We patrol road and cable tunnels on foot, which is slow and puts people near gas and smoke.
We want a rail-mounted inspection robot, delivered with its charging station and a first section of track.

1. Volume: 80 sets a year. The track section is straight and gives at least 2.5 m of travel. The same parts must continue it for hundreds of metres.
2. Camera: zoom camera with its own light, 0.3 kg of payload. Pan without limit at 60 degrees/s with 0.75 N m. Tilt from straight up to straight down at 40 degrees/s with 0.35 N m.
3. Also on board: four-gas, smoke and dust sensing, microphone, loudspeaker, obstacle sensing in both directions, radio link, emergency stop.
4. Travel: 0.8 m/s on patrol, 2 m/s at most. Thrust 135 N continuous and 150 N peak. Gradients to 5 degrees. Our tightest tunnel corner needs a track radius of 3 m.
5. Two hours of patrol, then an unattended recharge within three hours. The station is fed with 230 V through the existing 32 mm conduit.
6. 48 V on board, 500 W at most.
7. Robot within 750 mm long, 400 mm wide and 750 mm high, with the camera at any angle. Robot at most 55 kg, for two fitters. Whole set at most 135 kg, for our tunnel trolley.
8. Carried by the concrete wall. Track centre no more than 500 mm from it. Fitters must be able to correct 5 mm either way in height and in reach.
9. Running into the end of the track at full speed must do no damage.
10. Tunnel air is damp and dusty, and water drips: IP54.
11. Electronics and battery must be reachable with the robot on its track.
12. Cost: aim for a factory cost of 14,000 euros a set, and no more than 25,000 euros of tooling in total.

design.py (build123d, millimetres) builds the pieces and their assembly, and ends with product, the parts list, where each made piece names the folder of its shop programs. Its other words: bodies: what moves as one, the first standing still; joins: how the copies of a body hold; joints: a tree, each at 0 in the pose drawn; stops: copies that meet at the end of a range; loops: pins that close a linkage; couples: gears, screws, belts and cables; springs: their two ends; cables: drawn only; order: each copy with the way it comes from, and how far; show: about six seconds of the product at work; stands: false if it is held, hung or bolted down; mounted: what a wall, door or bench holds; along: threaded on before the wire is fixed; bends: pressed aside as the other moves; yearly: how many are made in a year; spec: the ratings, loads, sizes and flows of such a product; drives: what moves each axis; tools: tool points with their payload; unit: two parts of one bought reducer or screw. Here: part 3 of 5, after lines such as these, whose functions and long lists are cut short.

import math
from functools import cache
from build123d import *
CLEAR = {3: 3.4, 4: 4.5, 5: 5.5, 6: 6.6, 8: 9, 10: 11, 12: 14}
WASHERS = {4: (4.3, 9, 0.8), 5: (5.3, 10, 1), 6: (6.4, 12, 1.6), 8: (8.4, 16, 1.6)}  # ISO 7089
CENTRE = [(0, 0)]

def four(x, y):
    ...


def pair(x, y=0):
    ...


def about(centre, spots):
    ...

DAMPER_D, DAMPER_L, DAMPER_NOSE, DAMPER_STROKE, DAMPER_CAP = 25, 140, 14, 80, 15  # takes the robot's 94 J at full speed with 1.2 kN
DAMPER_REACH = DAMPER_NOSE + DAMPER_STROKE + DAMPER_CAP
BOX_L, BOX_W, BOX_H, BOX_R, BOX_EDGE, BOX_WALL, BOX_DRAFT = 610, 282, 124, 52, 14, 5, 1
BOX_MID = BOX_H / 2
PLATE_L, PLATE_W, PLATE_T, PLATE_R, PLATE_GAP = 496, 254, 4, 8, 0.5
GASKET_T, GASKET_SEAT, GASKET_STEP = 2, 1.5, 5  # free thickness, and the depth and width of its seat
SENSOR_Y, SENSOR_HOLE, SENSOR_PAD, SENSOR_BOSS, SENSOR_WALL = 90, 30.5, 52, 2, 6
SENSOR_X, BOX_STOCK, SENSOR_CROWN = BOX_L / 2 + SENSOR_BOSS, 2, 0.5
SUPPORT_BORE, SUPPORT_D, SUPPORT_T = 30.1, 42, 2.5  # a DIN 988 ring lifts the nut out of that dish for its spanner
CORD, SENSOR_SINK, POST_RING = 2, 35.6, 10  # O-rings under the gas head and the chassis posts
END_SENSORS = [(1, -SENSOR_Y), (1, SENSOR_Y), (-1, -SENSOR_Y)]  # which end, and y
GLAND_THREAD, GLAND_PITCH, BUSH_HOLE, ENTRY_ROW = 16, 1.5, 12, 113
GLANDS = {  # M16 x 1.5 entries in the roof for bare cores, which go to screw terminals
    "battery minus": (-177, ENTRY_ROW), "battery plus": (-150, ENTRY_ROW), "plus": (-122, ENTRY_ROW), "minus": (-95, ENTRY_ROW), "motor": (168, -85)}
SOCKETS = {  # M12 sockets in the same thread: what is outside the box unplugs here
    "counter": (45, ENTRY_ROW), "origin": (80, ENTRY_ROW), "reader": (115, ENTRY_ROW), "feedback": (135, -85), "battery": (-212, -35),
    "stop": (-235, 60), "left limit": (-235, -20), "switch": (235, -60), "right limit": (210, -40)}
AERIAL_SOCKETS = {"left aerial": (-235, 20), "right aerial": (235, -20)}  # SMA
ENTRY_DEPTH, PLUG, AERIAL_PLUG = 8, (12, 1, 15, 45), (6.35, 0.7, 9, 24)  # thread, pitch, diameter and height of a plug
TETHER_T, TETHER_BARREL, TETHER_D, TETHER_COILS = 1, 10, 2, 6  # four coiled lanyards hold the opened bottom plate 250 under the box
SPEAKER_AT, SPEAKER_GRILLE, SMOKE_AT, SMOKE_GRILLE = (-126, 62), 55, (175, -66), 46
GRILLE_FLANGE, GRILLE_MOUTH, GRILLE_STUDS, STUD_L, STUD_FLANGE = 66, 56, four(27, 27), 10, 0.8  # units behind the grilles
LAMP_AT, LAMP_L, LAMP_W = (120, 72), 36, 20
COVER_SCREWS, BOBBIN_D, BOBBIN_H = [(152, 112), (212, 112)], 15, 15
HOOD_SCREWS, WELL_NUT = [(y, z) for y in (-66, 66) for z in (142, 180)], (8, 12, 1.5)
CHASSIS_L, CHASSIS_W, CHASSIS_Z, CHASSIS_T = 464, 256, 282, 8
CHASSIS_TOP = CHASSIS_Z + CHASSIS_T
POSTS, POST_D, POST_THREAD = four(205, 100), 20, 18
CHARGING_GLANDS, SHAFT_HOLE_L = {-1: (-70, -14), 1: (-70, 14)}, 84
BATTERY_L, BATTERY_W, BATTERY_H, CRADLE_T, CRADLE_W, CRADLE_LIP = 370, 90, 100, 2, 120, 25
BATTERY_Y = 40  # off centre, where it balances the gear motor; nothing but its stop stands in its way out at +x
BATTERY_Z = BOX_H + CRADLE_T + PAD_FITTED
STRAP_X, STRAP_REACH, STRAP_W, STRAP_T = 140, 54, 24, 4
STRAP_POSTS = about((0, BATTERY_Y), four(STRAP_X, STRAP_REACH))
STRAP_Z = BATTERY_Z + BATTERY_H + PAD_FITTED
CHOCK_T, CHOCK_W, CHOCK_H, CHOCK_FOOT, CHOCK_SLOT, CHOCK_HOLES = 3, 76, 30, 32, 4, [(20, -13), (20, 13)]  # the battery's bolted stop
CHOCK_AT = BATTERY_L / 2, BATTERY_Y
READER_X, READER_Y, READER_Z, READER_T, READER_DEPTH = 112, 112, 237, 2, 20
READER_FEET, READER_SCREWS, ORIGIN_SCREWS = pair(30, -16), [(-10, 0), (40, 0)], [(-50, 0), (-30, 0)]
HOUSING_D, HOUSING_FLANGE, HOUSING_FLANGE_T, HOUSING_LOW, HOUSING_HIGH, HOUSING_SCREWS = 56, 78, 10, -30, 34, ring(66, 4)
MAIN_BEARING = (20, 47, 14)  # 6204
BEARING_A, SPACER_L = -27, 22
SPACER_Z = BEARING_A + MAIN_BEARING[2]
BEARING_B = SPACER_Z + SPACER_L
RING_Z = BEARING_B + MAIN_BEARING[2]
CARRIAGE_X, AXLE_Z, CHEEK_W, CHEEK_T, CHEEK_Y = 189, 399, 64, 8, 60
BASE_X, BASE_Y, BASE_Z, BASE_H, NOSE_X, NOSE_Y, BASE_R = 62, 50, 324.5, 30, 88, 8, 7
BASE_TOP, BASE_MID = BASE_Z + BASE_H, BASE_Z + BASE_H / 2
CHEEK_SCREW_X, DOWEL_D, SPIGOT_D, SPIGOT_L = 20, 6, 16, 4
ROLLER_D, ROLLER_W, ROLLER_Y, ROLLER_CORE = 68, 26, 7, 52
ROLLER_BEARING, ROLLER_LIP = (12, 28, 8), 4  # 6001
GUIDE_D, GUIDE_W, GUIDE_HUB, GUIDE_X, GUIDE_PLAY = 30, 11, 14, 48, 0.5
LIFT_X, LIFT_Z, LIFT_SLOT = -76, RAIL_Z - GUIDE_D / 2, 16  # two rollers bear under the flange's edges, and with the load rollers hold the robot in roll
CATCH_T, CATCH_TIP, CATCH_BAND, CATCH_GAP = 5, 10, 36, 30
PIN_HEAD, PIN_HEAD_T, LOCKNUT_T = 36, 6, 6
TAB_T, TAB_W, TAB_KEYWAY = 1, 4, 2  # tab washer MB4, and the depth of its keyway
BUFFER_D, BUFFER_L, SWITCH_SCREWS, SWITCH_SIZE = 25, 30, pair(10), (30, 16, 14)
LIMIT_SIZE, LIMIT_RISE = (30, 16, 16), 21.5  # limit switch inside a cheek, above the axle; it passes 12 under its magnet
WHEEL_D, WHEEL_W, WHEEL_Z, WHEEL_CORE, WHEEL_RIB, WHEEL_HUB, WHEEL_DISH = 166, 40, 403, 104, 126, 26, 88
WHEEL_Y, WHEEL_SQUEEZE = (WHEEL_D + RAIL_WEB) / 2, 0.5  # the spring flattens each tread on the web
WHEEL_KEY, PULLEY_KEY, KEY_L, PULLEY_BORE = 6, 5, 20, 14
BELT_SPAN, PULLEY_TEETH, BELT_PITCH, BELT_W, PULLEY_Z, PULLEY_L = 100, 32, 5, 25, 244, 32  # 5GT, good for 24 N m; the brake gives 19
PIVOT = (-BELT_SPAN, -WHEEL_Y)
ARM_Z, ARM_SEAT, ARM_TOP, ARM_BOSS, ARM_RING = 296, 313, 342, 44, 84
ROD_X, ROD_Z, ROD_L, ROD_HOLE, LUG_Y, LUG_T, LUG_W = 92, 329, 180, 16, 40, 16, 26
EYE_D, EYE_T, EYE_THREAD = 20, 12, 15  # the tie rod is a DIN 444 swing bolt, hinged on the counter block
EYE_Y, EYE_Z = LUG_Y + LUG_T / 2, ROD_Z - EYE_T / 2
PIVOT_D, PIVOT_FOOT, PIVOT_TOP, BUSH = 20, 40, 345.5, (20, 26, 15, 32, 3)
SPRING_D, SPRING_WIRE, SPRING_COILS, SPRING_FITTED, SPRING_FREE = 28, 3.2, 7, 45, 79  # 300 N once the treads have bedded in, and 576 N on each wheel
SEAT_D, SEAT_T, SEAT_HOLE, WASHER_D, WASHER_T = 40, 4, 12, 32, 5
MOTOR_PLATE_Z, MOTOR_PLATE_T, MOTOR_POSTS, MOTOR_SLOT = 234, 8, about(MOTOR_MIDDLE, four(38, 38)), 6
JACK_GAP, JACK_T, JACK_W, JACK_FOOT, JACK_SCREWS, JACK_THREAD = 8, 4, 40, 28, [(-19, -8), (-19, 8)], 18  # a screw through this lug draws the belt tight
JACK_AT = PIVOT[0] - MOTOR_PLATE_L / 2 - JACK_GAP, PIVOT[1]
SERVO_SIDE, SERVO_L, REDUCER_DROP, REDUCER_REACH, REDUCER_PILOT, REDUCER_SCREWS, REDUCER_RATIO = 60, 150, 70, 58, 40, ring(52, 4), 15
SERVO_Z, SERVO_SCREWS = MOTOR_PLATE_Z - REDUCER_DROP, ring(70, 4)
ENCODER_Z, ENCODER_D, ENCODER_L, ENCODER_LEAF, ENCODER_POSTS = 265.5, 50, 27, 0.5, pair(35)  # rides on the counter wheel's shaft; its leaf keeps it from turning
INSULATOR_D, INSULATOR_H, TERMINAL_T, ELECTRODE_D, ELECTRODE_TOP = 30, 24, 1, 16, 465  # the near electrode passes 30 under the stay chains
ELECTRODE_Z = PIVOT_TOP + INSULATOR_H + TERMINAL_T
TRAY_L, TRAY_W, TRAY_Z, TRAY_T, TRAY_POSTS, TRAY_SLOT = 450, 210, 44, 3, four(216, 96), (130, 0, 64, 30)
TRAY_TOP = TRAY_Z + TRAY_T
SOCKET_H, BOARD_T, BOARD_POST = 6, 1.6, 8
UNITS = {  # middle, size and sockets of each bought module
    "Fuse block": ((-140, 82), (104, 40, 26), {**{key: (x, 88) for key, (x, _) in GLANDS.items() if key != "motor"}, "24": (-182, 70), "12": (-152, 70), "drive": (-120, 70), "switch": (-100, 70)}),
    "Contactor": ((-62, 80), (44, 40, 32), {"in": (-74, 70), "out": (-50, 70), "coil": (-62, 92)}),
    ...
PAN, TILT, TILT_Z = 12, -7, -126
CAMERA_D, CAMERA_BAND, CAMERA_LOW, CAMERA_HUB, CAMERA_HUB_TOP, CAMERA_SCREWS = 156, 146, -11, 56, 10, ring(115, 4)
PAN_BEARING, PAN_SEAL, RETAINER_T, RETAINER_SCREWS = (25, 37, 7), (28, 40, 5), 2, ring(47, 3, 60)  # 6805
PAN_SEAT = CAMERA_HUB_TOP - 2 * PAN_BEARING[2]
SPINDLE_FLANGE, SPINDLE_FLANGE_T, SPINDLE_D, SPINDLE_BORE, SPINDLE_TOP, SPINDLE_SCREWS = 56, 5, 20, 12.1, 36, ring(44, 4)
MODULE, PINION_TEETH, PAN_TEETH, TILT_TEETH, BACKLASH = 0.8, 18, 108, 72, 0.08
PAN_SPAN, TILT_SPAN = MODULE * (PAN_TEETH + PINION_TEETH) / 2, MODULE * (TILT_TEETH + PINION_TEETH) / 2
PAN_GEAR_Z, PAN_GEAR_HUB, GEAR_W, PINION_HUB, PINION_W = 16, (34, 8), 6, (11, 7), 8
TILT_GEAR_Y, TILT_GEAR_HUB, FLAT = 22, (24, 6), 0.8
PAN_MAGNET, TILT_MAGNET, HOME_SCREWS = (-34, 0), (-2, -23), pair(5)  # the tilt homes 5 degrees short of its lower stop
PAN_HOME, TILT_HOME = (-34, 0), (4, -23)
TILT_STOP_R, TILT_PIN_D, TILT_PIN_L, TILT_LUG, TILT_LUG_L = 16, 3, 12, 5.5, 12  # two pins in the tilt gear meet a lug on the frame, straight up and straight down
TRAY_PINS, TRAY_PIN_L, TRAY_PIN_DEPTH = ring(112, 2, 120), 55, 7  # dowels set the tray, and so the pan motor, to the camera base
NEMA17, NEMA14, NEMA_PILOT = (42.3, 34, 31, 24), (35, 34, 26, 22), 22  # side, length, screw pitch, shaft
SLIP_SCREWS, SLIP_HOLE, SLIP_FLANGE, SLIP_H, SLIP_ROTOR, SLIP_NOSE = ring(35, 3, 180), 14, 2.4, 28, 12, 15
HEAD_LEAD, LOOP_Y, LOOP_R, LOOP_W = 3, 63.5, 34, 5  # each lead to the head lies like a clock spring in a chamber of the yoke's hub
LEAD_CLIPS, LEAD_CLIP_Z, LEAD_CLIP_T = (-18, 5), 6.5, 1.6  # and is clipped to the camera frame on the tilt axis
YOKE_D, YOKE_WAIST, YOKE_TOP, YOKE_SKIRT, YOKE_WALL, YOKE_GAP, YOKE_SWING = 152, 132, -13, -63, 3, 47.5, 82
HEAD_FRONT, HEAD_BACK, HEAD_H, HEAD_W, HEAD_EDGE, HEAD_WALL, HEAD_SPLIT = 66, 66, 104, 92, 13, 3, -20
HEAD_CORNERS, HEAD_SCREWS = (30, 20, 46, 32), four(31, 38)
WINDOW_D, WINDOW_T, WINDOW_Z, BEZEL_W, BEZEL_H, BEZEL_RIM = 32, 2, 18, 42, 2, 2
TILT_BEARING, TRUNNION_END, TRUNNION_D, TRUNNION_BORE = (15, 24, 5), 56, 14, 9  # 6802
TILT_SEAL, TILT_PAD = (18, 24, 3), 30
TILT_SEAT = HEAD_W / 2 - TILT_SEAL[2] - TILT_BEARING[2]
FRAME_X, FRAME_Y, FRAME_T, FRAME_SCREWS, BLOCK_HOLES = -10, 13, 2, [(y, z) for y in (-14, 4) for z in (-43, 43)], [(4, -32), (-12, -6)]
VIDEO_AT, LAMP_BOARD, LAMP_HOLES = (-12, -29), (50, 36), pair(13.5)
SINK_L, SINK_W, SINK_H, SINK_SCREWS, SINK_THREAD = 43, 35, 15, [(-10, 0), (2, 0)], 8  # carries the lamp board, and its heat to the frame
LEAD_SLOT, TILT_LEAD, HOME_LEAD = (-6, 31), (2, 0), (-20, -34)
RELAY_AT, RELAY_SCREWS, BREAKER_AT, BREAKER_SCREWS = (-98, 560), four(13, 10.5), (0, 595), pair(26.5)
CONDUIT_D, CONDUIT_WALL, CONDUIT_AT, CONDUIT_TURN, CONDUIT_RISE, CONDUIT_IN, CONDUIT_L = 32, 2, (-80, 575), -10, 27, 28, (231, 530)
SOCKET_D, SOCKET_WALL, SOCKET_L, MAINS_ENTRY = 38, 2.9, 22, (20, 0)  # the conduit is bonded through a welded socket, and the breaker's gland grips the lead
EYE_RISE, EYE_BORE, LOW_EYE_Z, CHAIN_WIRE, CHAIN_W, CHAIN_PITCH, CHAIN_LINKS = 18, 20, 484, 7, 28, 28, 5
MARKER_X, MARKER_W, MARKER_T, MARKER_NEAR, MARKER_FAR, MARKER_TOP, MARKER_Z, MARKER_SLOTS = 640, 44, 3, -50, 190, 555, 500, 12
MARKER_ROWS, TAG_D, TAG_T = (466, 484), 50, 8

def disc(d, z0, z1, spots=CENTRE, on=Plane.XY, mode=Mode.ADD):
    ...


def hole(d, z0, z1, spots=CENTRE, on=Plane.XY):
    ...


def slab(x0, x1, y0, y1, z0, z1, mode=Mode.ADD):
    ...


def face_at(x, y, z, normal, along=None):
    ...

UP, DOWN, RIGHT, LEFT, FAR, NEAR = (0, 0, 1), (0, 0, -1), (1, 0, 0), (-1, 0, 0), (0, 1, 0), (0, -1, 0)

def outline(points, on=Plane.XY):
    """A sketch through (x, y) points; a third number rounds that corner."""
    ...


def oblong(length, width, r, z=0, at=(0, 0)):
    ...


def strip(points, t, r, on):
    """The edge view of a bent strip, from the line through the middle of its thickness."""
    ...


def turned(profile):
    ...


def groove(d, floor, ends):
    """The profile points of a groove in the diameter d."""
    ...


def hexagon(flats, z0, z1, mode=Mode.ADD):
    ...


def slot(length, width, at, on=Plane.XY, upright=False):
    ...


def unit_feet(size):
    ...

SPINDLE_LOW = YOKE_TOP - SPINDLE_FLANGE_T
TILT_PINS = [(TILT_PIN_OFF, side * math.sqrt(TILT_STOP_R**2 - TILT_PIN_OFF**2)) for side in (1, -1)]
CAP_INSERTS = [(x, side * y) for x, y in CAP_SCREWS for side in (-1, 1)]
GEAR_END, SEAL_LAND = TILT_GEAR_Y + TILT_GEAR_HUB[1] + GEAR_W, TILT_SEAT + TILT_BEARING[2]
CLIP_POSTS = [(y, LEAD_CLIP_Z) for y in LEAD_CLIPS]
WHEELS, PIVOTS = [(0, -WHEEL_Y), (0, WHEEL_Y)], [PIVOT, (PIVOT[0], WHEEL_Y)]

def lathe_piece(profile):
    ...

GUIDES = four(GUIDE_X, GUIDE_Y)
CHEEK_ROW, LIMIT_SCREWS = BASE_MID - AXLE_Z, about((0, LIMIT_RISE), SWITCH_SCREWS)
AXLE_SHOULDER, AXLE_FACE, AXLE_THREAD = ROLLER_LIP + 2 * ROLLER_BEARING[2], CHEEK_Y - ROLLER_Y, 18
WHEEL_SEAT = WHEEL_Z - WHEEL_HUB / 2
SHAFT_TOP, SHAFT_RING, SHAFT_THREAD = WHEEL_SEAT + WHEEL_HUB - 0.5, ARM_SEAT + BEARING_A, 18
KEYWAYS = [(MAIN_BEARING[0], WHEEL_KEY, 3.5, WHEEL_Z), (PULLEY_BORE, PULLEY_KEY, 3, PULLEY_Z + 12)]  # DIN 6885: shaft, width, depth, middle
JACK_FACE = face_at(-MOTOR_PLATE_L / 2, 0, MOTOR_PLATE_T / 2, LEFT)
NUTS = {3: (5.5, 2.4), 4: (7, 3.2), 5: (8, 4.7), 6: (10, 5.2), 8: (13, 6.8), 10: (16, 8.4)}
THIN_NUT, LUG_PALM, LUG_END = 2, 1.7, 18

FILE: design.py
def hex_screw(m, length):
    with BuildPart() as bolt:
        turned([(0, -length), (m, -length, 0.1 * m), (m, 0), (0, 0)])
        hexagon(NUTS[m][0], 0, 2 * m / 3)
    return bolt.part


def make_tie_rod():
    """The origin is the middle of its eye."""
    with BuildPart() as rod:
        disc(EYE_D, 0.1 - EYE_T / 2, EYE_T / 2 - 0.1)
        disc(10, 0, ROD_L, CENTRE, Plane.XZ)
        hole(10.05, -EYE_T, EYE_T)
    return rod.part


def make_shoulder_screw():
    with BuildPart() as bolt:
        turned([(0, -13), (8, -13, 0.8), (8, 0), (10, 0), (10, EYE_T), (16, EYE_T), (16, EYE_T + 7, 0.7), (0, EYE_T + 7)])
        hexagon(5, EYE_T + 3, EYE_T + 7, Mode.SUBTRACT)
    return bolt.part


def hex_nut(m, flats, height):
    with BuildPart() as nut:
        hexagon(flats, 0, height)
        hole(m, 0, height)
    return nut.part


def make_locking_nut():
    with BuildPart() as nut:
        hexagon(NUTS[10][0], 0, NUTS[10][1])
        disc(15, 0, 11.4)
        hole(10, 0, 11.4)
    return nut.part


def plain(d, z0, z1, bore=0):
    with BuildPart() as piece:
        disc(d, z0, z1)
        if bore:
            hole(bore, z0, z1)
    return piece.part


def washer(m):
    bore, d, t = WASHERS[m]
    return plain(d, 0, t, bore)


def o_ring(bore):
    with BuildPart() as seal:
        Torus((bore + CORD) / 2, CORD / 2)
    return seal.part


def inner_ring(size):
    return plain(size[0] + 0.32 * (size[1] - size[0]), 0, size[2], size[0])


def outer_ring(size):
    return plain(size[1], 0, size[2], size[0] + 0.32 * (size[1] - size[0]) + 0.6)


def circlip(groove, thickness, width, gap):
    """DIN 471 (width > 0) or DIN 472 (width < 0), sprung into its groove."""
    lug, size = groove / 2 + 0.85 * width, abs(width)
    eyes = pair(gap / 2 + 0.6 * size, -math.sqrt(lug**2 - (gap / 2 + 0.6 * size) ** 2))
    with BuildPart() as clip:
        disc(groove + max(1.6 * width, 0), 0, thickness, [(0, max(0.2 * width, 0))])
        hole(groove + min(1.6 * width, 0), 0, thickness, [(0, min(0.2 * width, 0))])
        disc(1.3 * size, 0, thickness, eyes)
        hole(0.65 * size, 0, thickness, eyes)
        slab(-gap / 2, gap / 2, -groove, 0, 0, thickness, Mode.SUBTRACT)
    return clip.part

def lip_seal(shaft, bore, width):
    return lathe_piece([(shaft + 2, 0), (shaft + 2, 0.1 * width), (shaft, 0.3 * width), (shaft + 1.6, 0.7 * width), (shaft + 1.6, width), (bore, width), (bore, 0, 0.4),
                        (bore - 3, 0), (bore - 3, 0.7 * width), (shaft + 5, 0.7 * width), (shaft + 5, 0)])


def standoff(m, flats, length, stud=0, recess=False):
    with BuildPart() as post:
        hexagon(flats, 0, length)
        hole(m, length - min(3 * m, length - 2), length)
        if stud:
            disc(m, -stud, 0)
        else:
            hole(m, 0, 4 * m)
        if recess:
            hole(m + 1.7, 0, 1)
    return post.part


def weld_stud(m):
    return lathe_piece([(0, 0), (m + 1.5, 0), (m + 1.5, STUD_FLANGE), (m, STUD_FLANGE), (m, STUD_L), (0, STUD_L)])


def key(width):
    with BuildPart() as piece:
        extrude(slot(KEY_L, width, (0, 0), Plane.YZ, True), width)
    return piece.part


def make_gland():
    with BuildPart() as gland:
        turned([(0, -8), (16, -8), (16, 0), (16, 7), (21, 7), (21, 19), (15, 25), (0, 25)])
        hexagon(19, 0, 3.5)
        hole(8.2, -8, 25)
    return gland.part


def roof_socket(size):
    with BuildPart() as body:
        turned([(0, -ENTRY_DEPTH), (GLAND_THREAD, -ENTRY_DEPTH), (GLAND_THREAD, 0), (size[0], 0), (size[0], 14), (0, 14)])
        hexagon(19, 0, 4)
    return body.part


def cable_plug(size):
    m, _, d, top = size
    return lathe_piece([(m, 5), (d, 5, 0.5), (d, 18), (d - 2, 19), (0.6 * d, top), (0, top), (0, 14), (m, 14)])


def tether_eye(m):
    """A crimp eye with its barrel bent up."""
    with BuildPart() as eye:
        disc(2 * m + 1, 0, TETHER_T)
        slab(0, m + 4, -2, 2, 0, TETHER_T)
        disc(4, 0, TETHER_BARREL, [(m + 4, 0)])
        hole(CLEAR[m], 0, TETHER_T)
    return eye.part


def make_swivel_locknut():
    with BuildPart() as nut:
        turned([(MAIN_BEARING[0], 0), (26, 0), (32, 1.8), (32, LOCKNUT_T), (MAIN_BEARING[0], LOCKNUT_T)])
        with PolarLocations(16, 4):
            Box(4, 4, 3 * LOCKNUT_T, mode=Mode.SUBTRACT)
    return nut.part


def make_tab_washer():
    """Its inner tab lies in the pin's keyway, and one of the eleven outer tabs is bent into a slot of the nut."""
    bore, half = MAIN_BEARING[0] + 0.1, TAB_W / 2 - 0.1
    with BuildPart() as lock:
        turned([(bore, 0), (26.4, 0), (36, 2.2), (35.2, 2.1 + TAB_T), (26, TAB_T), (bore, TAB_T)])
        with PolarLocations(17, 11):
            Box(7, 4, 4 * LOCKNUT_T, mode=Mode.SUBTRACT)
        slab(-20, -13, -4, 4, 0, LOCKNUT_T, Mode.SUBTRACT)
        extrude(strip([(-12, TAB_T / 2), (-14.6, TAB_T / 2), (-14.6, 4.5)], TAB_T, 0.5, Plane.XZ), half, both=True)
        slab(8.5, 11, -half, half, 0, TAB_T)
    return lock.part


def make_bush():
    bore, d, length, flange, t = BUSH
    return lathe_piece([(bore, t - length), (d, t - length, 0.6), (d, 0), (flange, 0), (flange, t), (bore, t, 0.6)])


def make_buffer():
    return lathe_piece([(0, -18), (6, -18), (6, 0), (BUFFER_D, 0), (BUFFER_D, BUFFER_L, 2), (0, BUFFER_L)])


def make_damper():
    """z = 0 is the end stop's face."""
    return lathe_piece([(0, DAMPER_NOSE - DAMPER_L), (DAMPER_D, DAMPER_NOSE - DAMPER_L, 1), (DAMPER_D, DAMPER_NOSE, 1), (8.1, DAMPER_NOSE), (8.1, 20 - DAMPER_L), (0, 20 - DAMPER_L)])


def make_damper_rod():
    cap = DAMPER_REACH - DAMPER_CAP
    return lathe_piece([(0, -25), (8, -25), (8, cap), (22, cap), (22, DAMPER_REACH, 2), (0, DAMPER_REACH)])


def dowel(d, length):
    return lathe_piece([(0, 0), (d, 0, d / 10), (d, length, d / 10), (0, length)])


def make_cover_bobbin():
    return lathe_piece([(0, -10), (4, -10), (4, 0), (BOBBIN_D, 0), (BOBBIN_D, BOBBIN_H, 1), (4, BOBBIN_H), (4, BOBBIN_H - 4), (0, BOBBIN_H - 4)])


def make_well_nut():
    d, length, flange = WELL_NUT
    return lathe_piece([(4, -length), (d, -length, 0.5), (d, 0), (d + 3, 0), (d + 3, flange), (4, flange)])


def make_cable_bush():
    d = BUSH_HOLE
    return lathe_piece([(d - 5, -4), (d, -4, 0.5), (d, 0), (d + 6, 0), (d + 6, 2, 0.5), (d - 5, 2, 0.5)])


def make_lead_clip():
    with BuildPart() as clip:
        extrude(oblong(6, LEAD_CLIP_Z + 3, 1, 0, (0, (3 - LEAD_CLIP_Z) / 2)), LEAD_CLIP_T)
        disc(HEAD_LEAD + LEAD_CLIP_T, -3, 3, [(-LEAD_CLIP_Z, LEAD_CLIP_T / 2)], Plane.YZ)
        hole(HEAD_LEAD, -3, 3, [(-LEAD_CLIP_Z, LEAD_CLIP_T / 2)], Plane.YZ)
        hole(3.2, 0, LEAD_CLIP_T)
    return clip.part


def make_eye_bolt():
    with BuildPart() as bolt:
        turned([(0, -13), (8, -13), (8, 0), (20, 0), (20, 2.7), (5, 6), (0, 6)])
        with Locations(Location((0, 0, EYE_RISE), (90, 0, 0))):
            Torus(EYE_BORE / 2 + 3.9, 3.9)
    return bolt.part


def make_chain():
    r = (CHAIN_W - CHAIN_WIRE) / 2
    with BuildPart() as link:
        path = slot(CHAIN_PITCH + CHAIN_WIRE, 2 * r, (0, 0), Plane.XZ, True).outer_wire()
        with BuildSketch():
            with Locations((r, 0)):
                Circle(CHAIN_WIRE / 2)
        sweep(path=path)
    return Part([Location((0, 0, (k + 0.5) * CHAIN_PITCH - k * 0.02), (0, 0, 90 * (k % 2))) * link.part.solid() for k in range(CHAIN_LINKS)])


def make_wall_anchor():
    with BuildPart() as anchor:
        disc(12, -70, 18)
        disc(24, 0, 2.5)
        hexagon(18, 2.5, 13)
    return anchor.part


ELBOW_SEAT, ELBOW_L = 20, 42


def make_conduit_elbow():
    with BuildPart() as elbow:
        Sphere(CONDUIT_D / 2 + 3)
        for on in (Plane.XY, Plane.YZ):
            disc(CONDUIT_D + 6, 0, ELBOW_L, CENTRE, on)
        Sphere(CONDUIT_D / 2 - 1, mode=Mode.SUBTRACT)
        for on in (Plane.XY, Plane.YZ):
            hole(CONDUIT_D - 2.1, 0, ELBOW_L, CENTRE, on)
            hole(CONDUIT_D + 0.2, ELBOW_SEAT, ELBOW_L, CENTRE, on)
    return elbow.part


# ---- Bought drive units

PULLEY_RIM, PULLEY_FLANGE, PULLEY_GRIP = 55, 2.5, PULLEY_L / 2
PULLEY_R = PULLEY_TEETH * BELT_PITCH / (2 * math.pi)


def pulley(flanged):
    tip = PULLEY_R - 0.572
    grooves = [Vector(r, w).rotate(Axis.Z, k * 360 / PULLEY_TEETH) for k in range(PULLEY_TEETH) for r, w in ((tip - 0.07, -1.8), (tip - 2.16, -1.2), (tip - 2.16, 1.2), (tip - 0.07, 1.8))]
    with BuildPart() as wheel:
        extrude(outline([(p.X, p.Y) for p in grooves]), PULLEY_L)
        if flanged:
            disc(PULLEY_RIM, 0, PULLEY_FLANGE)
            disc(PULLEY_RIM, PULLEY_L - PULLEY_FLANGE, PULLEY_L)
        hole(PULLEY_BORE, 0, PULLEY_L)
        slab(0, PULLEY_BORE / 2 + 2.3, -PULLEY_KEY / 2, PULLEY_KEY / 2, 0, PULLEY_L, Mode.SUBTRACT)
        hole(5, -PULLEY_R, 0, [(0, PULLEY_GRIP)], Plane.XZ)
    return wheel.part


def make_belt():
    """Drawn from its back to the land between the teeth."""
    with BuildPart() as belt:
        for r, mode in ((PULLEY_R + 1.17, Mode.ADD), (PULLEY_R - 0.57, Mode.SUBTRACT)):
            extrude(slot(BELT_SPAN + 2 * r, 2 * r, (BELT_SPAN / 2, 0)), BELT_W / 2, both=True, mode=mode)
    return belt.part


SERVO_FACE = face_at(REDUCER_REACH, 0, -REDUCER_DROP, RIGHT)
BEVEL, SERVO_KEY = 18, (4, 9, -2.5, 2.5, -29, -8)


def bevel_cone(apex):
    return [(0, apex + 8), (15, apex + 8), (2 * BEVEL - 1, apex + BEVEL), (2 * BEVEL - 1, apex + BEVEL + 4.5)]


def make_reducer():
    """z = 0 is its output flange; the motor bolts on at +x."""
    half = SERVO_SIDE / 2
    with BuildPart() as reducer:
        disc(SERVO_SIDE, half - REDUCER_DROP, 0)
        disc(REDUCER_PILOT - 0.03, 0, 3)
        slab(-half, REDUCER_REACH, -half, half, -REDUCER_DROP - half, half - REDUCER_DROP)
        hole(17.1, -REDUCER_DROP, 3)
        hole(2 * BEVEL + 1, -REDUCER_DROP, BEVEL + 5 - REDUCER_DROP)
        hole(2 * BEVEL + 1, -REDUCER_REACH, BEVEL + 5 - REDUCER_REACH, CENTRE, SERVO_FACE)
        hole(5, -10, 0, REDUCER_SCREWS)
        hole(50, -3.5, 0, CENTRE, SERVO_FACE)
        hole(24.1, -REDUCER_REACH, 0, CENTRE, SERVO_FACE)
        hole(32.1, -26.1, -13.9, CENTRE, SERVO_FACE)
        hole(5, -12, 0, SERVO_SCREWS, SERVO_FACE)
    return reducer.part


def make_reducer_output():
    d, width, depth, z = KEYWAYS[1]
    with BuildPart() as shaft:
        turned([*bevel_cone(-REDUCER_DROP), (17, BEVEL + 4.5 - REDUCER_DROP), (17, PULLEY_Z - MOTOR_PLATE_Z), (0, PULLEY_Z - MOTOR_PLATE_Z)])
        disc(PULLEY_BORE - 0.02, 0, 36)
        extrude(slot(KEY_L, width, (0, z - MOTOR_PLATE_Z), Plane.YZ.offset(d / 2 - depth), True), d, mode=Mode.SUBTRACT)
    return shaft.part


def make_reducer_input():
    with BuildPart() as sleeve:
        turned([*bevel_cone(-REDUCER_REACH), (24, BEVEL + 4.5 - REDUCER_REACH), *groove(24, 32, (-26, -14)), (24, -5), (14.02, -5), (14.02, -32), (0, -32)])
        slab(0, SERVO_KEY[1] + 0.3, *SERVO_KEY[2:4], -32, 0, Mode.SUBTRACT)
    return sleeve.part


def make_servo_shaft():
    with BuildPart() as shaft:
        disc(14, -30, 100)
        disc(28, 15, 70)
        slab(*SERVO_KEY)
    return shaft.part


SERVO_PLUGS = {"motor": (SERVO_L - 60, -8), "feedback": (SERVO_L - 22, -8)}
SERVO_PLUG_H = 20


def make_servo():
    """z = 0 is its flange and the shaft points to -z; brake and encoder lie under the rear cover."""
    with BuildPart() as servo:
        extrude(oblong(SERVO_SIDE, SERVO_SIDE, 3), 7)
        extrude(oblong(SERVO_SIDE, SERVO_SIDE, 26, 7), SERVO_L - 7)
        disc(49.97, -3, 0)
        hole(CLEAR[5], 0, 7, SERVO_SCREWS)
        hole(10, 7, SERVO_L, SERVO_SCREWS)
        hole(14.1, -3, 100.1)
        hole(29, 14.9, 70.1)
        for z, x in SERVO_PLUGS.values():
            slab(x - 9, x + 9, 20, SERVO_SIDE / 2 + SERVO_PLUG_H, z - 12, z + 12)
    return servo.part


ENCODER_SLEEVE, ENCODER_COLLAR, ENCODER_GRIP = 20, (30, 1.5, 9.5), 5.5


def make_encoder():
    """z = 0 is the top of its case, which carries the leaf; the leaf's spring folds are left out."""
    with BuildPart() as encoder:
        disc(ENCODER_D, -ENCODER_L, 0)
        extrude(slot(2 * ENCODER_POSTS[1][0] + 14, 32, (0, 0)), ENCODER_LEAF)
        slab(-5, 5, 0, ENCODER_D / 2 + 6, 3 - ENCODER_L, 13 - ENCODER_L)
        hole(ENCODER_SLEEVE + 0.1, 2 - ENCODER_L, ENCODER_LEAF)
        hole(CLEAR[4], 0, ENCODER_LEAF, ENCODER_POSTS)
    return encoder.part


def make_encoder_shaft():
    with BuildPart() as sleeve:
        disc(ENCODER_SLEEVE, 2.1 - ENCODER_L, ENCODER_COLLAR[1])
        disc(*ENCODER_COLLAR)
        hole(PULLEY_BORE, -ENCODER_L, ENCODER_COLLAR[2])
        hole(4, -ENCODER_D, 0, [(0, ENCODER_GRIP)], Plane.XZ)
    return sleeve.part


def stepper(size):
    side, length, pitch, _ = size
    with BuildPart() as motor:
        extrude(oblong(side, side, 5, -length), length)
        disc(NEMA_PILOT - 0.03, 0, 2)
        slab(-6, 6, side / 2 - 1, side / 2 + 4, 2 - length, 10 - length)
        hole(5.1, -15, 2)
        hole(3, -4.5, 0, four(pitch / 2, pitch / 2))
    return motor.part


def stepper_shaft(size):
    with BuildPart() as shaft:
        disc(4.98, -15, size[3])
        slab(2, 3, -3, 3, size[3] - 15, size[3], Mode.SUBTRACT)
    return shaft.part


def make_slip_ring():
    with BuildPart() as capsule:
        disc(44, 0, SLIP_FLANGE)
        disc(22, 0, SLIP_H)
        hole(12.1, 0, 12)
        hole(CLEAR[3], 0, SLIP_FLANGE, SLIP_SCREWS)
    return capsule.part


# ---- Bought sensors and electrics


def module(name):
    at, size, sockets = UNITS[name]
    with BuildPart() as case:
        extrude(oblong(*size[:2], 3), size[2])
        for x, y in about((-at[0], -at[1]), sockets.values()):
            slab(x - 6, x + 6, y - 5, y + 5, size[2], size[2] + SOCKET_H)
        if name in ("Computer", "Servo driver"):  # cooling fins
            for x in range(-30, -19, 5):
                slab(x - 1, x + 1, -size[1] / 2 + 3, size[1] / 2 - 3, size[2], size[2] + SOCKET_H)
        hole(4, 0, 8, unit_feet(size))
    return case.part


BATTERY_PLUGS, BATTERY_PLUG_L = {"battery plus": (10, 80), "battery minus": (20, 60), "battery": (-8, 60)}, 12  # a sealed plug for each pole, and one for the gauge


def make_battery():
    with BuildPart() as battery:
        extrude(oblong(BATTERY_L, BATTERY_W, 6), BATTERY_H)
        disc(16, -BATTERY_L / 2 - BATTERY_PLUG_L, 0, BATTERY_PLUGS.values(), Plane.YZ)
    return battery.part


def sensor_block(x, y, z, holes, d, depth):
    with BuildPart() as block:
        extrude(oblong(x, y, 2), z)
        hole(d, 0, depth, holes)
    return block.part


BREAKER_SIZE = 70, 36, 60


def make_dock_breaker():
    with BuildPart() as breaker:
        add(sensor_block(*BREAKER_SIZE, BREAKER_SCREWS, 6, 10))
        hole(GLAND_THREAD, BREAKER_SIZE[2] - 10, BREAKER_SIZE[2], [MAINS_ENTRY])
    return breaker.part


SENSOR_TAIL, SENSOR_REACH = 36, 30


def make_sonar():
    return lathe_piece([(0, -SENSOR_TAIL), (30, -SENSOR_TAIL), (30, 0), (50, 0), (50, SENSOR_REACH, 3), (38, SENSOR_REACH), (38, SENSOR_REACH - 2), (0, SENSOR_REACH - 2)])


def make_radar():
    with BuildPart() as radar:
        extrude(oblong(76, 76, 10), SENSOR_REACH - 4)
        chamfer(radar.faces().sort_by(Axis.Z)[-1].edges(), 2)
        disc(30, -SENSOR_TAIL, 0)
    return radar.part


def make_gas_head():
    with BuildPart() as head:
        turned([(0, -24), (30, -24), (30, 0), (52, 0), (52, 28, 1.5), (0, 28)])
        with PolarLocations(26, 12):
            with Locations((0, 0, 15)):
                Box(8, 4, 16, mode=Mode.SUBTRACT)
    return head.part


GRILLE_UNIT_Z = PLATE_T + STUD_FLANGE + WASHERS[4][2]  # a washer on each stud sets the squeeze of the gasket


def make_speaker():
    with BuildPart() as speaker:
        extrude(oblong(GRILLE_FLANGE, GRILLE_FLANGE, 6), 3)
        turned([(0, 3), (62, 3), (36, 19), (46, 19), (46, 32), (0, 32)])
        revolve(outline([(0, 0), (GRILLE_MOUTH / 2, 0), (GRILLE_MOUTH / 2, 1), (10, 14), (0, 14)], Plane.XZ), Axis.Z, mode=Mode.SUBTRACT)
        hole(CLEAR[4], 0, 3, GRILLE_STUDS)
    return speaker.part


def make_smoke_sensor():
    with BuildPart() as sensor:
        extrude(oblong(GRILLE_FLANGE, GRILLE_FLANGE, 6), 3)
        turned([(0, 3), (58, 3), (58, 26, 2), (0, 26)])
        hole(SMOKE_GRILLE + 2, 0, 5)
        hole(CLEAR[4], 0, 3, GRILLE_STUDS)
    return sensor.part


def make_status_lamp():
    with BuildPart() as lamp:
        extrude(oblong(LAMP_L, LAMP_W, 3, -1), PLATE_T + 1)
        extrude(oblong(LAMP_L + 8, LAMP_W + 8, 3, PLATE_T), 8)
    return lamp.part


def stem_piece(m, length, d, height, edge):
    """A head on a threaded stem, as on panel switches and plugs."""
    return lathe_piece([(0, -length), (m, -length, 0.5), (m, 0), (d, 0), (d, height, edge), (0, height)])


def make_stop_button():
    return lathe_piece([(0, -28), (16, -28), (16, 0), (20, 0), (20, 5), (14, 5), (14, 13), (30, 13), (30, 27, 4), (0, 27)])


def make_terminal():
    with BuildPart() as lug:
        disc(16, 0, TERMINAL_T)
        slab(0, 20, -3, 3, 0, TERMINAL_T)
        disc(6, 18, 28, [(0, 2)], Plane.YZ)
        hole(8.4, 0, TERMINAL_T)
    return lug.part


def make_earth_lug():
    with BuildPart() as lug:
        disc(10, 0, LUG_PALM)
        slab(0, LUG_END - 7, -2.5, 2.5, 0, LUG_PALM)
        disc(5.5, LUG_END - 8, LUG_END, [(0, 2.75)], Plane.YZ)
        hole(6.4, 0, LUG_PALM)
    return lug.part


def make_insulator():
    return lathe_piece([(0, -12), (8, -12), (8, 0), (INSULATOR_D, 0), (INSULATOR_D, 6), (22, 9), (22, 15), (INSULATOR_D, 18), (INSULATOR_D, INSULATOR_H, 1), (8, INSULATOR_H), (8, INSULATOR_H - 13), (0, INSULATOR_H - 13)])


def make_position_tag():
    with BuildPart() as tag:
        turned([(0, 0), (TAG_D, 0), (TAG_D, TAG_T, 1.5), (0, TAG_T)])
        hole(5, 0, 6, pair(MARKER_SLOTS))
    return tag.part


def make_antenna():
    with BuildPart() as antenna:
        extrude(oblong(100, 50, 4), 8)
    return antenna.part


def make_lamp_lens():
    return lathe_piece([(0, 3), (17, 3), (17, 0), (20, 0), (20, 8), (0, 8)])


def make_tilt_seal():
    shaft, bore, width = TILT_SEAL
    return lathe_piece([(shaft + 1.5, 0), (bore, 0, 0.3), (bore, width), (shaft + 1.5, width), (shaft, width / 2)])


def make_camera_block():
    with BuildPart() as block:
        slab(-52, FRAME_X, -21, 21, -WINDOW_Z - 21, 20 - WINDOW_Z)
        disc(26, -HEAD_FRONT + 2, -52, [(0, -WINDOW_Z)], Plane.YZ)
        hole(3, FRAME_X - 6, FRAME_X, BLOCK_HOLES, Plane.YZ)
    return block.part


# ---- Where each copy sits, in the order of assembly

# Screws and nuts without a locking insert go in with medium thread locker.

PLACES, BODIES, JOINS = {}, {"track": []}, []
HERE = Location()
BOTH = [HERE, Rot(0, 0, 180)]


def at(x, y, z, up=UP, along=None):
    return face_at(x, y, z, up, along).location


def each(spots, z, up=UP, frame=HERE):
    return [frame * at(x, y, z, up) for x, y in spots]


def towards(frame, way=UP):
    return tuple(round(v, 5) + 0.0 for v in (frame * Pos(*way)).position - frame.position)


def last(name):
    return f"{name}-{len(PLACES[name])}"


def put(name, body, places=HERE, way=None, travel=60, join=None, **words):
    """Places copies and gives their steps. Without a way, each comes in along its own axis; join is (piece, kind)."""
    steps = {}
    for place in places if isinstance(places, list) else [places]:
        PLACES.setdefault(name, []).append(place)
        BODIES.setdefault(body, []).append(last(name))
        steps.setdefault(way or towards(place), []).append(last(name))
        if join:
            JOINS.append([last(name), last(join[0]), join[1]])
    return [{"put": copies, **(words if "path" in words else {"from": list(side), "travel": travel, **words})} for side, copies in steps.items()]


def unit(name, body, moving, turning, place, way=None, travel=60):
    """The fixed and the moving part of a bought unit go in together."""
    step = put(name, body, place, way, travel)
    step[0]["put"] += put(moving, turning, place)[0]["put"]
    return step


def bearing(size, outer, inner, place, way=None, travel=70):
    return unit(f"Bearing {size} outer ring", outer, f"Bearing {size} inner ring", inner, place, way, travel)


def built_aside(name, steps, way, travel):
    return [{"group": name, "steps": steps}, {"put": ["@" + name], "from": list(way), "travel": travel}]


def filled_housing(fixed, turning, frame):
    return [*put("Bearing housing", fixed, frame),
            *bearing(6204, fixed, turning, frame * Pos(0, 0, BEARING_A)),
            *put("Outer spacer", fixed, frame * Pos(0, 0, SPACER_Z)),
            *put("Inner spacer", turning, frame * Pos(0, 0, SPACER_Z)),
            *bearing(6204, fixed, turning, frame * Pos(0, 0, BEARING_B)),
            *put("Bore circlip 47", fixed, frame * Pos(0, 0, RING_Z), travel=20)]


def hanger(carriage, roller, frame, side):
    axis, cheek = frame * at(0, side * ROLLER_Y, AXLE_Z, (0, side, 0)), frame * at(0, side * CHEEK_Y, AXLE_Z, (0, side, 0), (-side, 0, 0))
    plate = put("Hanger cheek", carriage, cheek)
    if side < 0:
        plate = built_aside(f"{carriage} limit", [*plate, *put("Limit switch", carriage, cheek * at(0, LIMIT_RISE, 0, DOWN)),
                                                  *put("Cap screw M3x20", carriage, each(LIMIT_SCREWS, -LIMIT_SIZE[2], DOWN, cheek))], towards(cheek), 60)
    steps = [*put("Roller core", roller, axis),
             *put("Roller tread", roller, axis, join=("Roller core", "overmould")),
             *bearing(6001, roller, carriage, axis * Pos(0, 0, ROLLER_LIP)),
             *bearing(6001, roller, carriage, axis * Pos(0, 0, ROLLER_LIP + ROLLER_BEARING[2])),
             *put("Bore circlip 28", roller, axis * Pos(0, 0, AXLE_SHOULDER), travel=20),
             *put("Roller axle", carriage, axis),
             *put("Shaft circlip 12", carriage, axis * at(0, 0, ROLLER_LIP, DOWN), travel=20),
             *plate,
             *put("Axle screw", carriage, cheek * Pos(0, 0, CHEEK_T))]
    return [*built_aside(roller, steps, UP, 120),
            *put("Dowel", carriage, cheek * Pos(0, CHEEK_ROW, -CHEEK_T), join=("Carriage base", "press")),
            *put("Cap screw M8x20", carriage, each(pair(CHEEK_SCREW_X, CHEEK_ROW), CHEEK_T, UP, cheek))]


CARRIAGES = {"right": Pos(CARRIAGE_X, 0, 0), "left": Pos(-CARRIAGE_X, 0, 0) * BOTH[1]}
IDLERS = {}  # body: the body that carries it, and its frame


def carriage_steps(end):
    body, frame = f"{end} carriage", CARRIAGES[end]
    face, flanks = frame * at(BASE_X, 0, BASE_MID, RIGHT), [frame * at(LIFT_X, side * NOSE_Y, LIFT_Z, (0, side, 0)) for side in (-1, 1)]
    steps = [*put("Carriage base", body, frame * Pos(0, 0, BASE_Z)),
             *put("Swivel pin", body, frame * Pos(0, 0, CHASSIS_Z), travel=120, join=("Carriage base", "press")),
             *put("Washer M8", body, flanks, travel=20)]
    hubs = [flank * Pos(0, 0, WASHERS[8][2]) for flank in flanks]
    for k, place in enumerate(hubs, 1):
        steps += unit("Guide roller hub", body, "Guide roller", f"{end} lift roller {k}", place, UP)
        IDLERS[f"{end} lift roller {k}"] = body, place
    steps += [*put("Cap screw M8x55", body, hubs[0] * Pos(0, 0, GUIDE_HUB)),
              *put("Nut M8", body, hubs[1] * Pos(0, 0, GUIDE_HUB)),
              *put("Set screw M5x10", body, frame * at(LIFT_X, 0, LIFT_Z - 4 - 10, DOWN))]
    for k, place in enumerate(each(GUIDES, BASE_TOP, UP, frame), 1):
        steps += unit("Guide roller hub", body, "Guide roller", f"{end} guide {k}", place)
        IDLERS[f"{end} guide {k}"] = body, place
    steps += [*put("Catch plate", body, [frame * turn * Pos(0, 0, BASE_TOP + GUIDE_HUB) for turn in BOTH]),
              *put("Cap screw M8x35", body, each(GUIDES, BASE_TOP + GUIDE_HUB + CATCH_T, UP, frame)),
              *put("Buffer", body, face)]
    for k, side in enumerate((-1, 1), 1):
        steps += hanger(body, f"{end} roller {k}", frame, side)
    seat = frame * at(0, 0, CHASSIS_Z, DOWN)
    return [*built_aside(f"{end} swivel", filled_housing("chassis", body, seat), DOWN, 60),
            *put("Cap screw M5x16", "chassis", each(HOUSING_SCREWS, HOUSING_FLANGE_T, UP, seat)),
            *built_aside(body, steps, UP, 120),
            *put("Tab washer", body, seat * Pos(0, 0, RING_Z)),
            *put("Swivel locknut", body, seat * Pos(0, 0, RING_Z + TAB_T))]


def wheel_steps(fixed, wheel, y):
    axis, seat = Pos(0, y, 0), Pos(0, y, ARM_SEAT)
    d, _, depth, z = KEYWAYS[0]
    steps = [*filled_housing(fixed, wheel, seat),
             *put("Wheel seal", fixed, seat * at(0, 0, HOUSING_HIGH, DOWN), UP, join=("Bearing housing", "press")),
             *put("Wheel shaft", wheel, axis, travel=130),
             *put("Shaft circlip 20", wheel, axis * at(0, 0, SHAFT_RING, DOWN))]
    tyre = [*put("Wheel core", wheel, axis * Pos(0, 0, WHEEL_Z)), *put("Wheel tread", wheel, axis * Pos(0, 0, WHEEL_Z), join=("Wheel core", "overmould"))]
    return [*built_aside(f"{wheel} housing", steps, UP, 120),
            *put("Cap screw M5x20", fixed, each(HOUSING_SCREWS, HOUSING_FLANGE_T, UP, seat), travel=25),
            *put("Wheel key", wheel, axis * Pos(d / 2 - depth, 0, z), RIGHT, 15),
            *built_aside(wheel, tyre, UP, 60),
            *put("End washer", wheel, axis * Pos(0, 0, WHEEL_SEAT + WHEEL_HUB)),
            *put("Countersunk screw M8x20", wheel, axis * Pos(0, 0, WHEEL_SEAT + WHEEL_HUB + WASHER_T))]


def pulley_steps(name, body, axis):
    d, _, depth, z = KEYWAYS[1]
    return [*put("Pulley key", body, axis * Pos(d / 2 - depth, 0, z), RIGHT, 12),
            *put(name, body, axis * Pos(0, 0, PULLEY_Z), DOWN if body == "drive wheel" else UP, 30),
            *put("Set screw M5x10", body, axis * at(0, PULLEY_BORE / 2 + 10, PULLEY_Z + PULLEY_GRIP, FAR), travel=25)]


def electrode_steps(y):
    return [*put("Insulator", "chassis", Pos(PIVOT[0], y, PIVOT_TOP)),
            *put("Ring terminal", "chassis", at(PIVOT[0], y, PIVOT_TOP + INSULATOR_H, UP, LEFT)),
            *put("Electrode", "chassis", Pos(PIVOT[0], y, ELECTRODE_Z))]


REDUCER = Pos(*PIVOT, MOTOR_PLATE_Z)
SERVO = REDUCER * SERVO_FACE.location
SPRING_Y = -LUG_Y - LUG_T - SEAT_T
NUT_Y = SPRING_Y - SPRING_FITTED - SEAT_T
READER = Pos(READER_X, READER_Y, CHASSIS_Z)
READER_FACE = at(READER_X, READER_Y, READER_Z, FAR)


def motor_steps():
    steps = unit("Reducer", "chassis", "Reducer output", "motor pulley", REDUCER)
    steps[0]["put"] += put("Reducer input", "servo rotor", SERVO)[0]["put"]
    steps += [*unit("Servo motor", "chassis", "Servo shaft", "servo rotor", SERVO),
              *put("Cap screw M5x16", "chassis", each(SERVO_SCREWS, 7, UP, SERVO), travel=20),
              *put("Motor plate", "chassis", REDUCER),
              *put("Countersunk screw M5x16", "chassis", each(REDUCER_SCREWS, MOTOR_PLATE_T, UP, REDUCER)),
              *pulley_steps("Motor pulley", "motor pulley", Pos(*PIVOT, 0))]
    lug = Pos(*JACK_AT, CHASSIS_Z)
    # The slack belt is hung on the wheel's pulley, and the motor's, which has no flanges, rises into it.
    # To change it, the four hexagon screws are backed out 5 with a spanner, and it slides off over the motor's pulley.
    return [*put("Motor standoff", "chassis", each(about(PIVOT, MOTOR_POSTS), CHASSIS_Z, DOWN)),
            *put("Belt", "drive arm", Pos(*PIVOT, PULLEY_Z + PULLEY_L / 2), in_place="wound"),
            *built_aside("gear motor", steps, DOWN, 80),
            *put("Washer M6", "chassis", each(MOTOR_POSTS, 0, DOWN, REDUCER)),
            *put("Hex screw M6x20", "chassis", each(MOTOR_POSTS, -WASHERS[6][2], DOWN, REDUCER)),
            *put("Jack lug", "chassis", lug, DOWN),
            *put("Cap screw M4x10", "chassis", each(JACK_SCREWS, -JACK_T, DOWN, lug)),
            *put("Cap screw M4x25", "chassis", REDUCER * JACK_FACE.location * Pos(0, 0, JACK_GAP + JACK_T), travel=30)]


def counter_steps():
    axis = Pos(0, WHEEL_Y, ENCODER_Z)
    return [*put("Standoff M4x30", "counter arm", each(about(WHEELS[1], ENCODER_POSTS), ARM_Z, DOWN)),
            *unit("Encoder", "counter arm", "Encoder shaft", "counter wheel", axis, DOWN),
            *put("Cap screw M4x10", "counter arm", each(ENCODER_POSTS, 0, DOWN, axis)),
            *put("Set screw M4x8", "counter wheel", axis * at(0, PULLEY_BORE / 2 + 8, ENCODER_GRIP, FAR), travel=12)]


def reader_steps():
    middle = lambda screws: READER_FACE * Pos((screws[0][0] + screws[1][0]) / 2, 0, 0)
    return [*put("Reader bracket", "chassis", READER, DOWN),
            *put("Cap screw M4x10", "chassis", each(READER_FEET, -READER_T, DOWN, READER)),
            *put("Tag reader", "chassis", middle(READER_SCREWS)),
            *put("Cap screw M4x10", "chassis", each(READER_SCREWS, -READER_T, DOWN, READER_FACE), travel=12),
            *put("Proximity switch", "chassis", middle(ORIGIN_SCREWS)),
            *put("Cap screw M3x20", "chassis", each(ORIGIN_SCREWS, SWITCH_SIZE[2], UP, READER_FACE)),
            *put("Nut M3", "chassis", each(ORIGIN_SCREWS, -READER_T, DOWN, READER_FACE), travel=10)]


def arm_steps(name, body, wheel, y):
    pivot = Pos(PIVOT[0], y, 0)
    arm = [*put(name, body, pivot),
           *put("Pivot bush", body, [pivot * at(0, 0, ARM_Z, DOWN), pivot * Pos(0, 0, ARM_TOP)], join=(name, "press"))]
    return [*put("Pivot post", "chassis", pivot),
            *put("End washer", "chassis", pivot * at(0, 0, CHASSIS_Z, DOWN)),
            *put("Countersunk screw M8x20", "chassis", pivot * at(0, 0, CHASSIS_Z - WASHER_T, DOWN)),
            *built_aside(body, arm, UP, 70),
            *wheel_steps(body, wheel, y)]


def running_gear():
    return [*put("Chassis plate", "chassis", Pos(0, 0, CHASSIS_Z)),
            *put("Gland", "chassis", each(CHARGING_GLANDS.values(), CHASSIS_TOP)),
            *arm_steps("Drive arm", "drive arm", "drive wheel", -WHEEL_Y),
            *arm_steps("Counter block", "counter arm", "counter wheel", WHEEL_Y),
            *put("Tie rod", "tie rod", Pos(ROD_X, EYE_Y, ROD_Z), FAR, ROD_L + 10),
            *put("Shoulder screw", "counter arm", Pos(ROD_X, EYE_Y, EYE_Z), travel=30),
            *put("Spring seat", "drive arm", at(ROD_X, SPRING_Y + SEAT_T, ROD_Z, NEAR), travel=100),
            *put("Preload spring", "tie rod", at(ROD_X, SPRING_Y, ROD_Z, NEAR), travel=100),
            *put("Spring seat", "tie rod", at(ROD_X, NUT_Y, ROD_Z, FAR), NEAR),
            *put("Adjusting nut", "tie rod", at(ROD_X, NUT_Y, ROD_Z, NEAR)),
            *electrode_steps(-WHEEL_Y), *electrode_steps(WHEEL_Y),
            *carriage_steps("right"), *carriage_steps("left"),
            *pulley_steps("Pulley", "drive wheel", Pos(*WHEELS[0], 0)),
            *motor_steps(), *counter_steps(), *reader_steps()]


RING_SINK = 0.85  # middle of an O-ring that is squeezed in a countersink

BOX_EYES = [at(x, y, BOX_H - BOX_WALL, DOWN, (x, 0, 0)) for x, y in POSTS]
TRAY_EYES = [at(x, y, TRAY_TOP, UP, (0, y, 0)) for x, y in TRAY_POSTS]


def box_steps():
    steps = [*put("Lower box", "chassis"),
             *put("Gland", "chassis", each(GLANDS.values(), BOX_H)),
             *put("Roof socket", "chassis", each(SOCKETS.values(), BOX_H)),
             *put("Aerial socket", "chassis", each(AERIAL_SOCKETS.values(), BOX_H)),
             *put("Cable plug", "chassis", each(SOCKETS.values(), BOX_H)),
             *put("Aerial plug", "chassis", each(AERIAL_SOCKETS.values(), BOX_H))]
    for end, y in END_SENSORS:
        seat = at(end * SENSOR_X, y, BOX_MID, (end, 0, 0))
        dish, way_in = at(end * (SENSOR_X - SENSOR_WALL), y, BOX_MID, (-end, 0, 0)), [[-end * 100, 0, 0], [0, 0, -100]]
        steps += [*put("O-ring 36", "chassis", seat * Pos(0, 0, -GASKET_SEAT / 2)),
                  *put("Sonar" if end > 0 else "Radar", "chassis", seat),
                  *put("Support ring", "chassis", dish, path=way_in),
                  *put("Panel nut M30", "chassis", dish * Pos(0, 0, SUPPORT_T), path=way_in)]
    straps, chock = pair(STRAP_X, BATTERY_Y), Pos(*CHOCK_AT, BOX_H)
    steps += [*put("Battery cradle", "chassis", Pos(0, BATTERY_Y, BOX_H)),
              *put("Standoff M5x110", "chassis", each(STRAP_POSTS, BOX_H + CRADLE_T)),
              *put("Battery pad", "chassis", each(straps, BOX_H + CRADLE_T), join=("Battery cradle", "glue")),
              *put("Battery", "chassis", Pos(0, BATTERY_Y, BATTERY_Z), travel=120),
              *put("Battery stop", "chassis", chock, RIGHT),
              *put("Washer M5", "chassis", each(CHOCK_HOLES, CHOCK_T, UP, chock)),
              *put("Cap screw M5x10", "chassis", each(CHOCK_HOLES, CHOCK_T + WASHERS[5][2], UP, chock))]
    for k, place in enumerate(each(straps, STRAP_Z), 1):
        steps += built_aside(f"strap {k}", [*put("Battery strap", "chassis", place), *put("Battery pad", "chassis", place * at(0, 0, 0, DOWN), join=("Battery strap", "glue"))], UP, 30)
    return [*steps,
            *put("Cap screw M5x12", "chassis", each(STRAP_POSTS, STRAP_Z + STRAP_T)),
            *put("O-ring 10", "chassis", each(POSTS, BOX_H + GASKET_SEAT / 2)),
            *put("Chassis post", "chassis", each(POSTS, BOX_H)),
            *put("Box tether eye", "chassis", BOX_EYES),
            *put("Cap screw M8x20", "chassis", each(POSTS, BOX_H - BOX_WALL - TETHER_T, DOWN))]


YOKE = Rot(0, 0, PAN)
HUB = YOKE * Pos(0, 0, TILT_Z)
HEAD = HUB * Rot(0, TILT, 0)


def meshing(direction, gear_turn, teeth):
    """The turn of a pinion that lies in the given direction from a gear."""
    return direction + 180 + 180 / PINION_TEETH - (gear_turn - direction) * teeth / PINION_TEETH


def pinion_steps(body, place, way):
    return [*put("Pinion", body, place, way, 20), *put("Set screw M3x3", body, place * at(5, 0, PINION_HUB[1] / 2, RIGHT), travel=6)]


def head_steps():
    side = HEAD * at(0, FRAME_Y, 0, FAR)  # its y points down
    motor = side * Pos(TILT_SPAN, 0, 0) * BOTH[1]
    rotor = side * Pos(TILT_SPAN, 0, 0) * Rot(0, 0, meshing(0, 90 - TILT, TILT_TEETH))
    face = lambda x, spots, up: [HEAD * at(x, y, z, up) for y, z in spots]
    home, sink = [(x, -z) for x, z in about(TILT_HOME, HOME_SCREWS)], HEAD * at(FRAME_X, 0, WINDOW_Z, LEFT)
    frame = [*put("Camera frame", "head", HEAD),
             *put("Cable bush", "head", side * Pos(*TILT_LEAD, FRAME_T), join=("Camera frame", "press")),
             *put("Home sensor", "head", side * Pos(TILT_HOME[0], -TILT_HOME[1], FRAME_T)),
             *put("Cap screw M3x8", "head", each(home, 0, DOWN, side), travel=10),
             *put("Standoff M3x8", "head", face(FRAME_X + FRAME_T, CLIP_POSTS, RIGHT), travel=10),
             *put("Nut M3", "head", face(FRAME_X, CLIP_POSTS, LEFT), travel=10),
             *put("Lead clip", "head", face(FRAME_X + FRAME_T + BOARD_POST, CLIP_POSTS, RIGHT), travel=10),
             *put("Cap screw M3x6", "head", face(FRAME_X + FRAME_T + BOARD_POST + LEAD_CLIP_T, CLIP_POSTS, RIGHT), travel=10),
             *put("Camera block", "head", HEAD, towards(HEAD, LEFT)),
             *put("Cap screw M3x6", "head", face(FRAME_X + FRAME_T, BLOCK_HOLES, RIGHT), travel=8),
             *put("Lamp sink", "head", sink),
             *put("Cap screw M3x8", "head", face(FRAME_X + FRAME_T, about((0, WINDOW_Z), SINK_SCREWS), RIGHT), travel=10),
             *put("Tilt lug", "head", side * at(0, -TILT_STOP_R, FRAME_T, UP, FAR)),
             *put("Nut M3", "head", side * at(0, -TILT_STOP_R, 0, DOWN), travel=8),
             *put("Tilt motor", "head", motor, towards(motor, DOWN), 30)]
    frame[-1]["put"] += put("Tilt motor shaft", "tilt rotor", rotor)[0]["put"]
    frame += [*put("Button screw M3x5", "head", each(four(NEMA14[2] / 2, NEMA14[2] / 2), FRAME_T, UP, motor)),
              *pinion_steps("tilt rotor", rotor * Pos(0, 0, NEMA14[3] - PINION_HUB[1] - PINION_W), None)]
    ahead = towards(HEAD, LEFT)
    shafts = [HUB * at(0, 0, 0, (0, k, 0), DOWN) for k in (1, -1)]
    wheel = shafts[0] * Pos(0, 0, TILT_GEAR_Y)
    gear_steps = [*put("Tilt gear", "yoke", wheel),
                  *put("Magnet", "yoke", wheel * Pos(*TILT_MAGNET, TILT_GEAR_HUB[1]), join=("Tilt gear", "glue")),
                  *put("Tilt pin", "yoke", each(TILT_PINS, TILT_GEAR_HUB[1] + GEAR_W, DOWN, wheel), travel=20, join=("Tilt gear", "press"))]
    front = [*put("Head front", "head", HEAD),
             *put("Window", "head", face(-HEAD_FRONT - BEZEL_H + WINDOW_T, [(0, -WINDOW_Z), (0, WINDOW_Z)], LEFT), join=("Head front", "glue"))]
    steps = [*put("Head body", "head", HEAD),
             *built_aside("camera frame", frame, ahead, 90),
             *put("Cap screw M3x8", "head", face(FRAME_X, FRAME_SCREWS, LEFT)),
             *built_aside("tilt gear", gear_steps, ahead, 100)]
    for shaft in shafts:
        steps += [*bearing(6802, "head", "yoke", shaft * Pos(0, 0, TILT_SEAT)),
                  *put("Tilt seal", "head", shaft * Pos(0, 0, SEAL_LAND), join=("Head body", "press")),
                  *put("Trunnion", "yoke", shaft)]
    return [*steps,
            *put("Set screw M3x6", "yoke", wheel * at(TRUNNION_D / 2 - FLAT + 6, 0, TILT_GEAR_HUB[1] / 2, RIGHT), path=[[0, 0, -6.2], [100 * v for v in ahead]]),
            *put("Lamp board", "head", sink * Pos(0, 0, SINK_L)),
            *put("Cap screw M3x8", "head", each(LAMP_HOLES, SINK_L + BOARD_T, UP, sink)),
            *put("Lamp lens", "head", sink * Pos(0, 0, SINK_L + BOARD_T), join=("Lamp board", "glue")),
            *put("Head gasket", "head", HEAD * Plane.YZ.offset(HEAD_SPLIT - (GASKET_T + GASKET_SEAT) / 2).location, ahead, 70),
            *built_aside("head front", front, ahead, 70),
            *put("Cap screw M3x12", "head", face(HEAD_SPLIT - 6, HEAD_SCREWS, LEFT))]


def camera_steps():
    spindle = [*put("Pan spindle", "yoke", YOKE), *put("O-ring 30", "yoke", YOKE * at(0, 0, SPINDLE_LOW + GASKET_SEAT / 2, DOWN))]
    yoke = [*put("Yoke", "yoke", YOKE),
            *put("Insert M4", "yoke", each(SPINDLE_SCREWS, SPINDLE_LOW, UP, YOKE), join=("Yoke", "press")),
            *put("Insert M4x8", "yoke", each(CAP_INSERTS, 0, DOWN, HUB), join=("Yoke", "press")),
            *built_aside("spindle", spindle, UP, 60),
            *put("Countersunk screw M4x12", "yoke", each(SPINDLE_SCREWS, YOKE_TOP, UP, YOKE))]
    return [*put("Camera base", "chassis"),
            *put("Tray pin", "chassis", each(TRAY_PINS, -TRAY_PIN_DEPTH), join=("Camera base", "press")),
            *put("Pan seal", "chassis", Pos(0, 0, CAMERA_LOW), DOWN, join=("Camera base", "press")),
            *bearing(6805, "chassis", "yoke", Pos(0, 0, PAN_SEAT)),
            *bearing(6805, "chassis", "yoke", Pos(0, 0, PAN_SEAT + PAN_BEARING[2])),
            *put("Bearing retainer", "chassis", Pos(0, 0, CAMERA_HUB_TOP)),
            *put("Cap screw M3x6", "chassis", each(RETAINER_SCREWS, CAMERA_HUB_TOP + RETAINER_T)),
            *built_aside("yoke", yoke, DOWN, 70),
            *put("Shaft circlip 25", "yoke", YOKE * Pos(0, 0, CAMERA_HUB_TOP)),
            *put("Camera gasket", "chassis", Pos(0, 0, -(GASKET_T + GASKET_SEAT) / 2))]
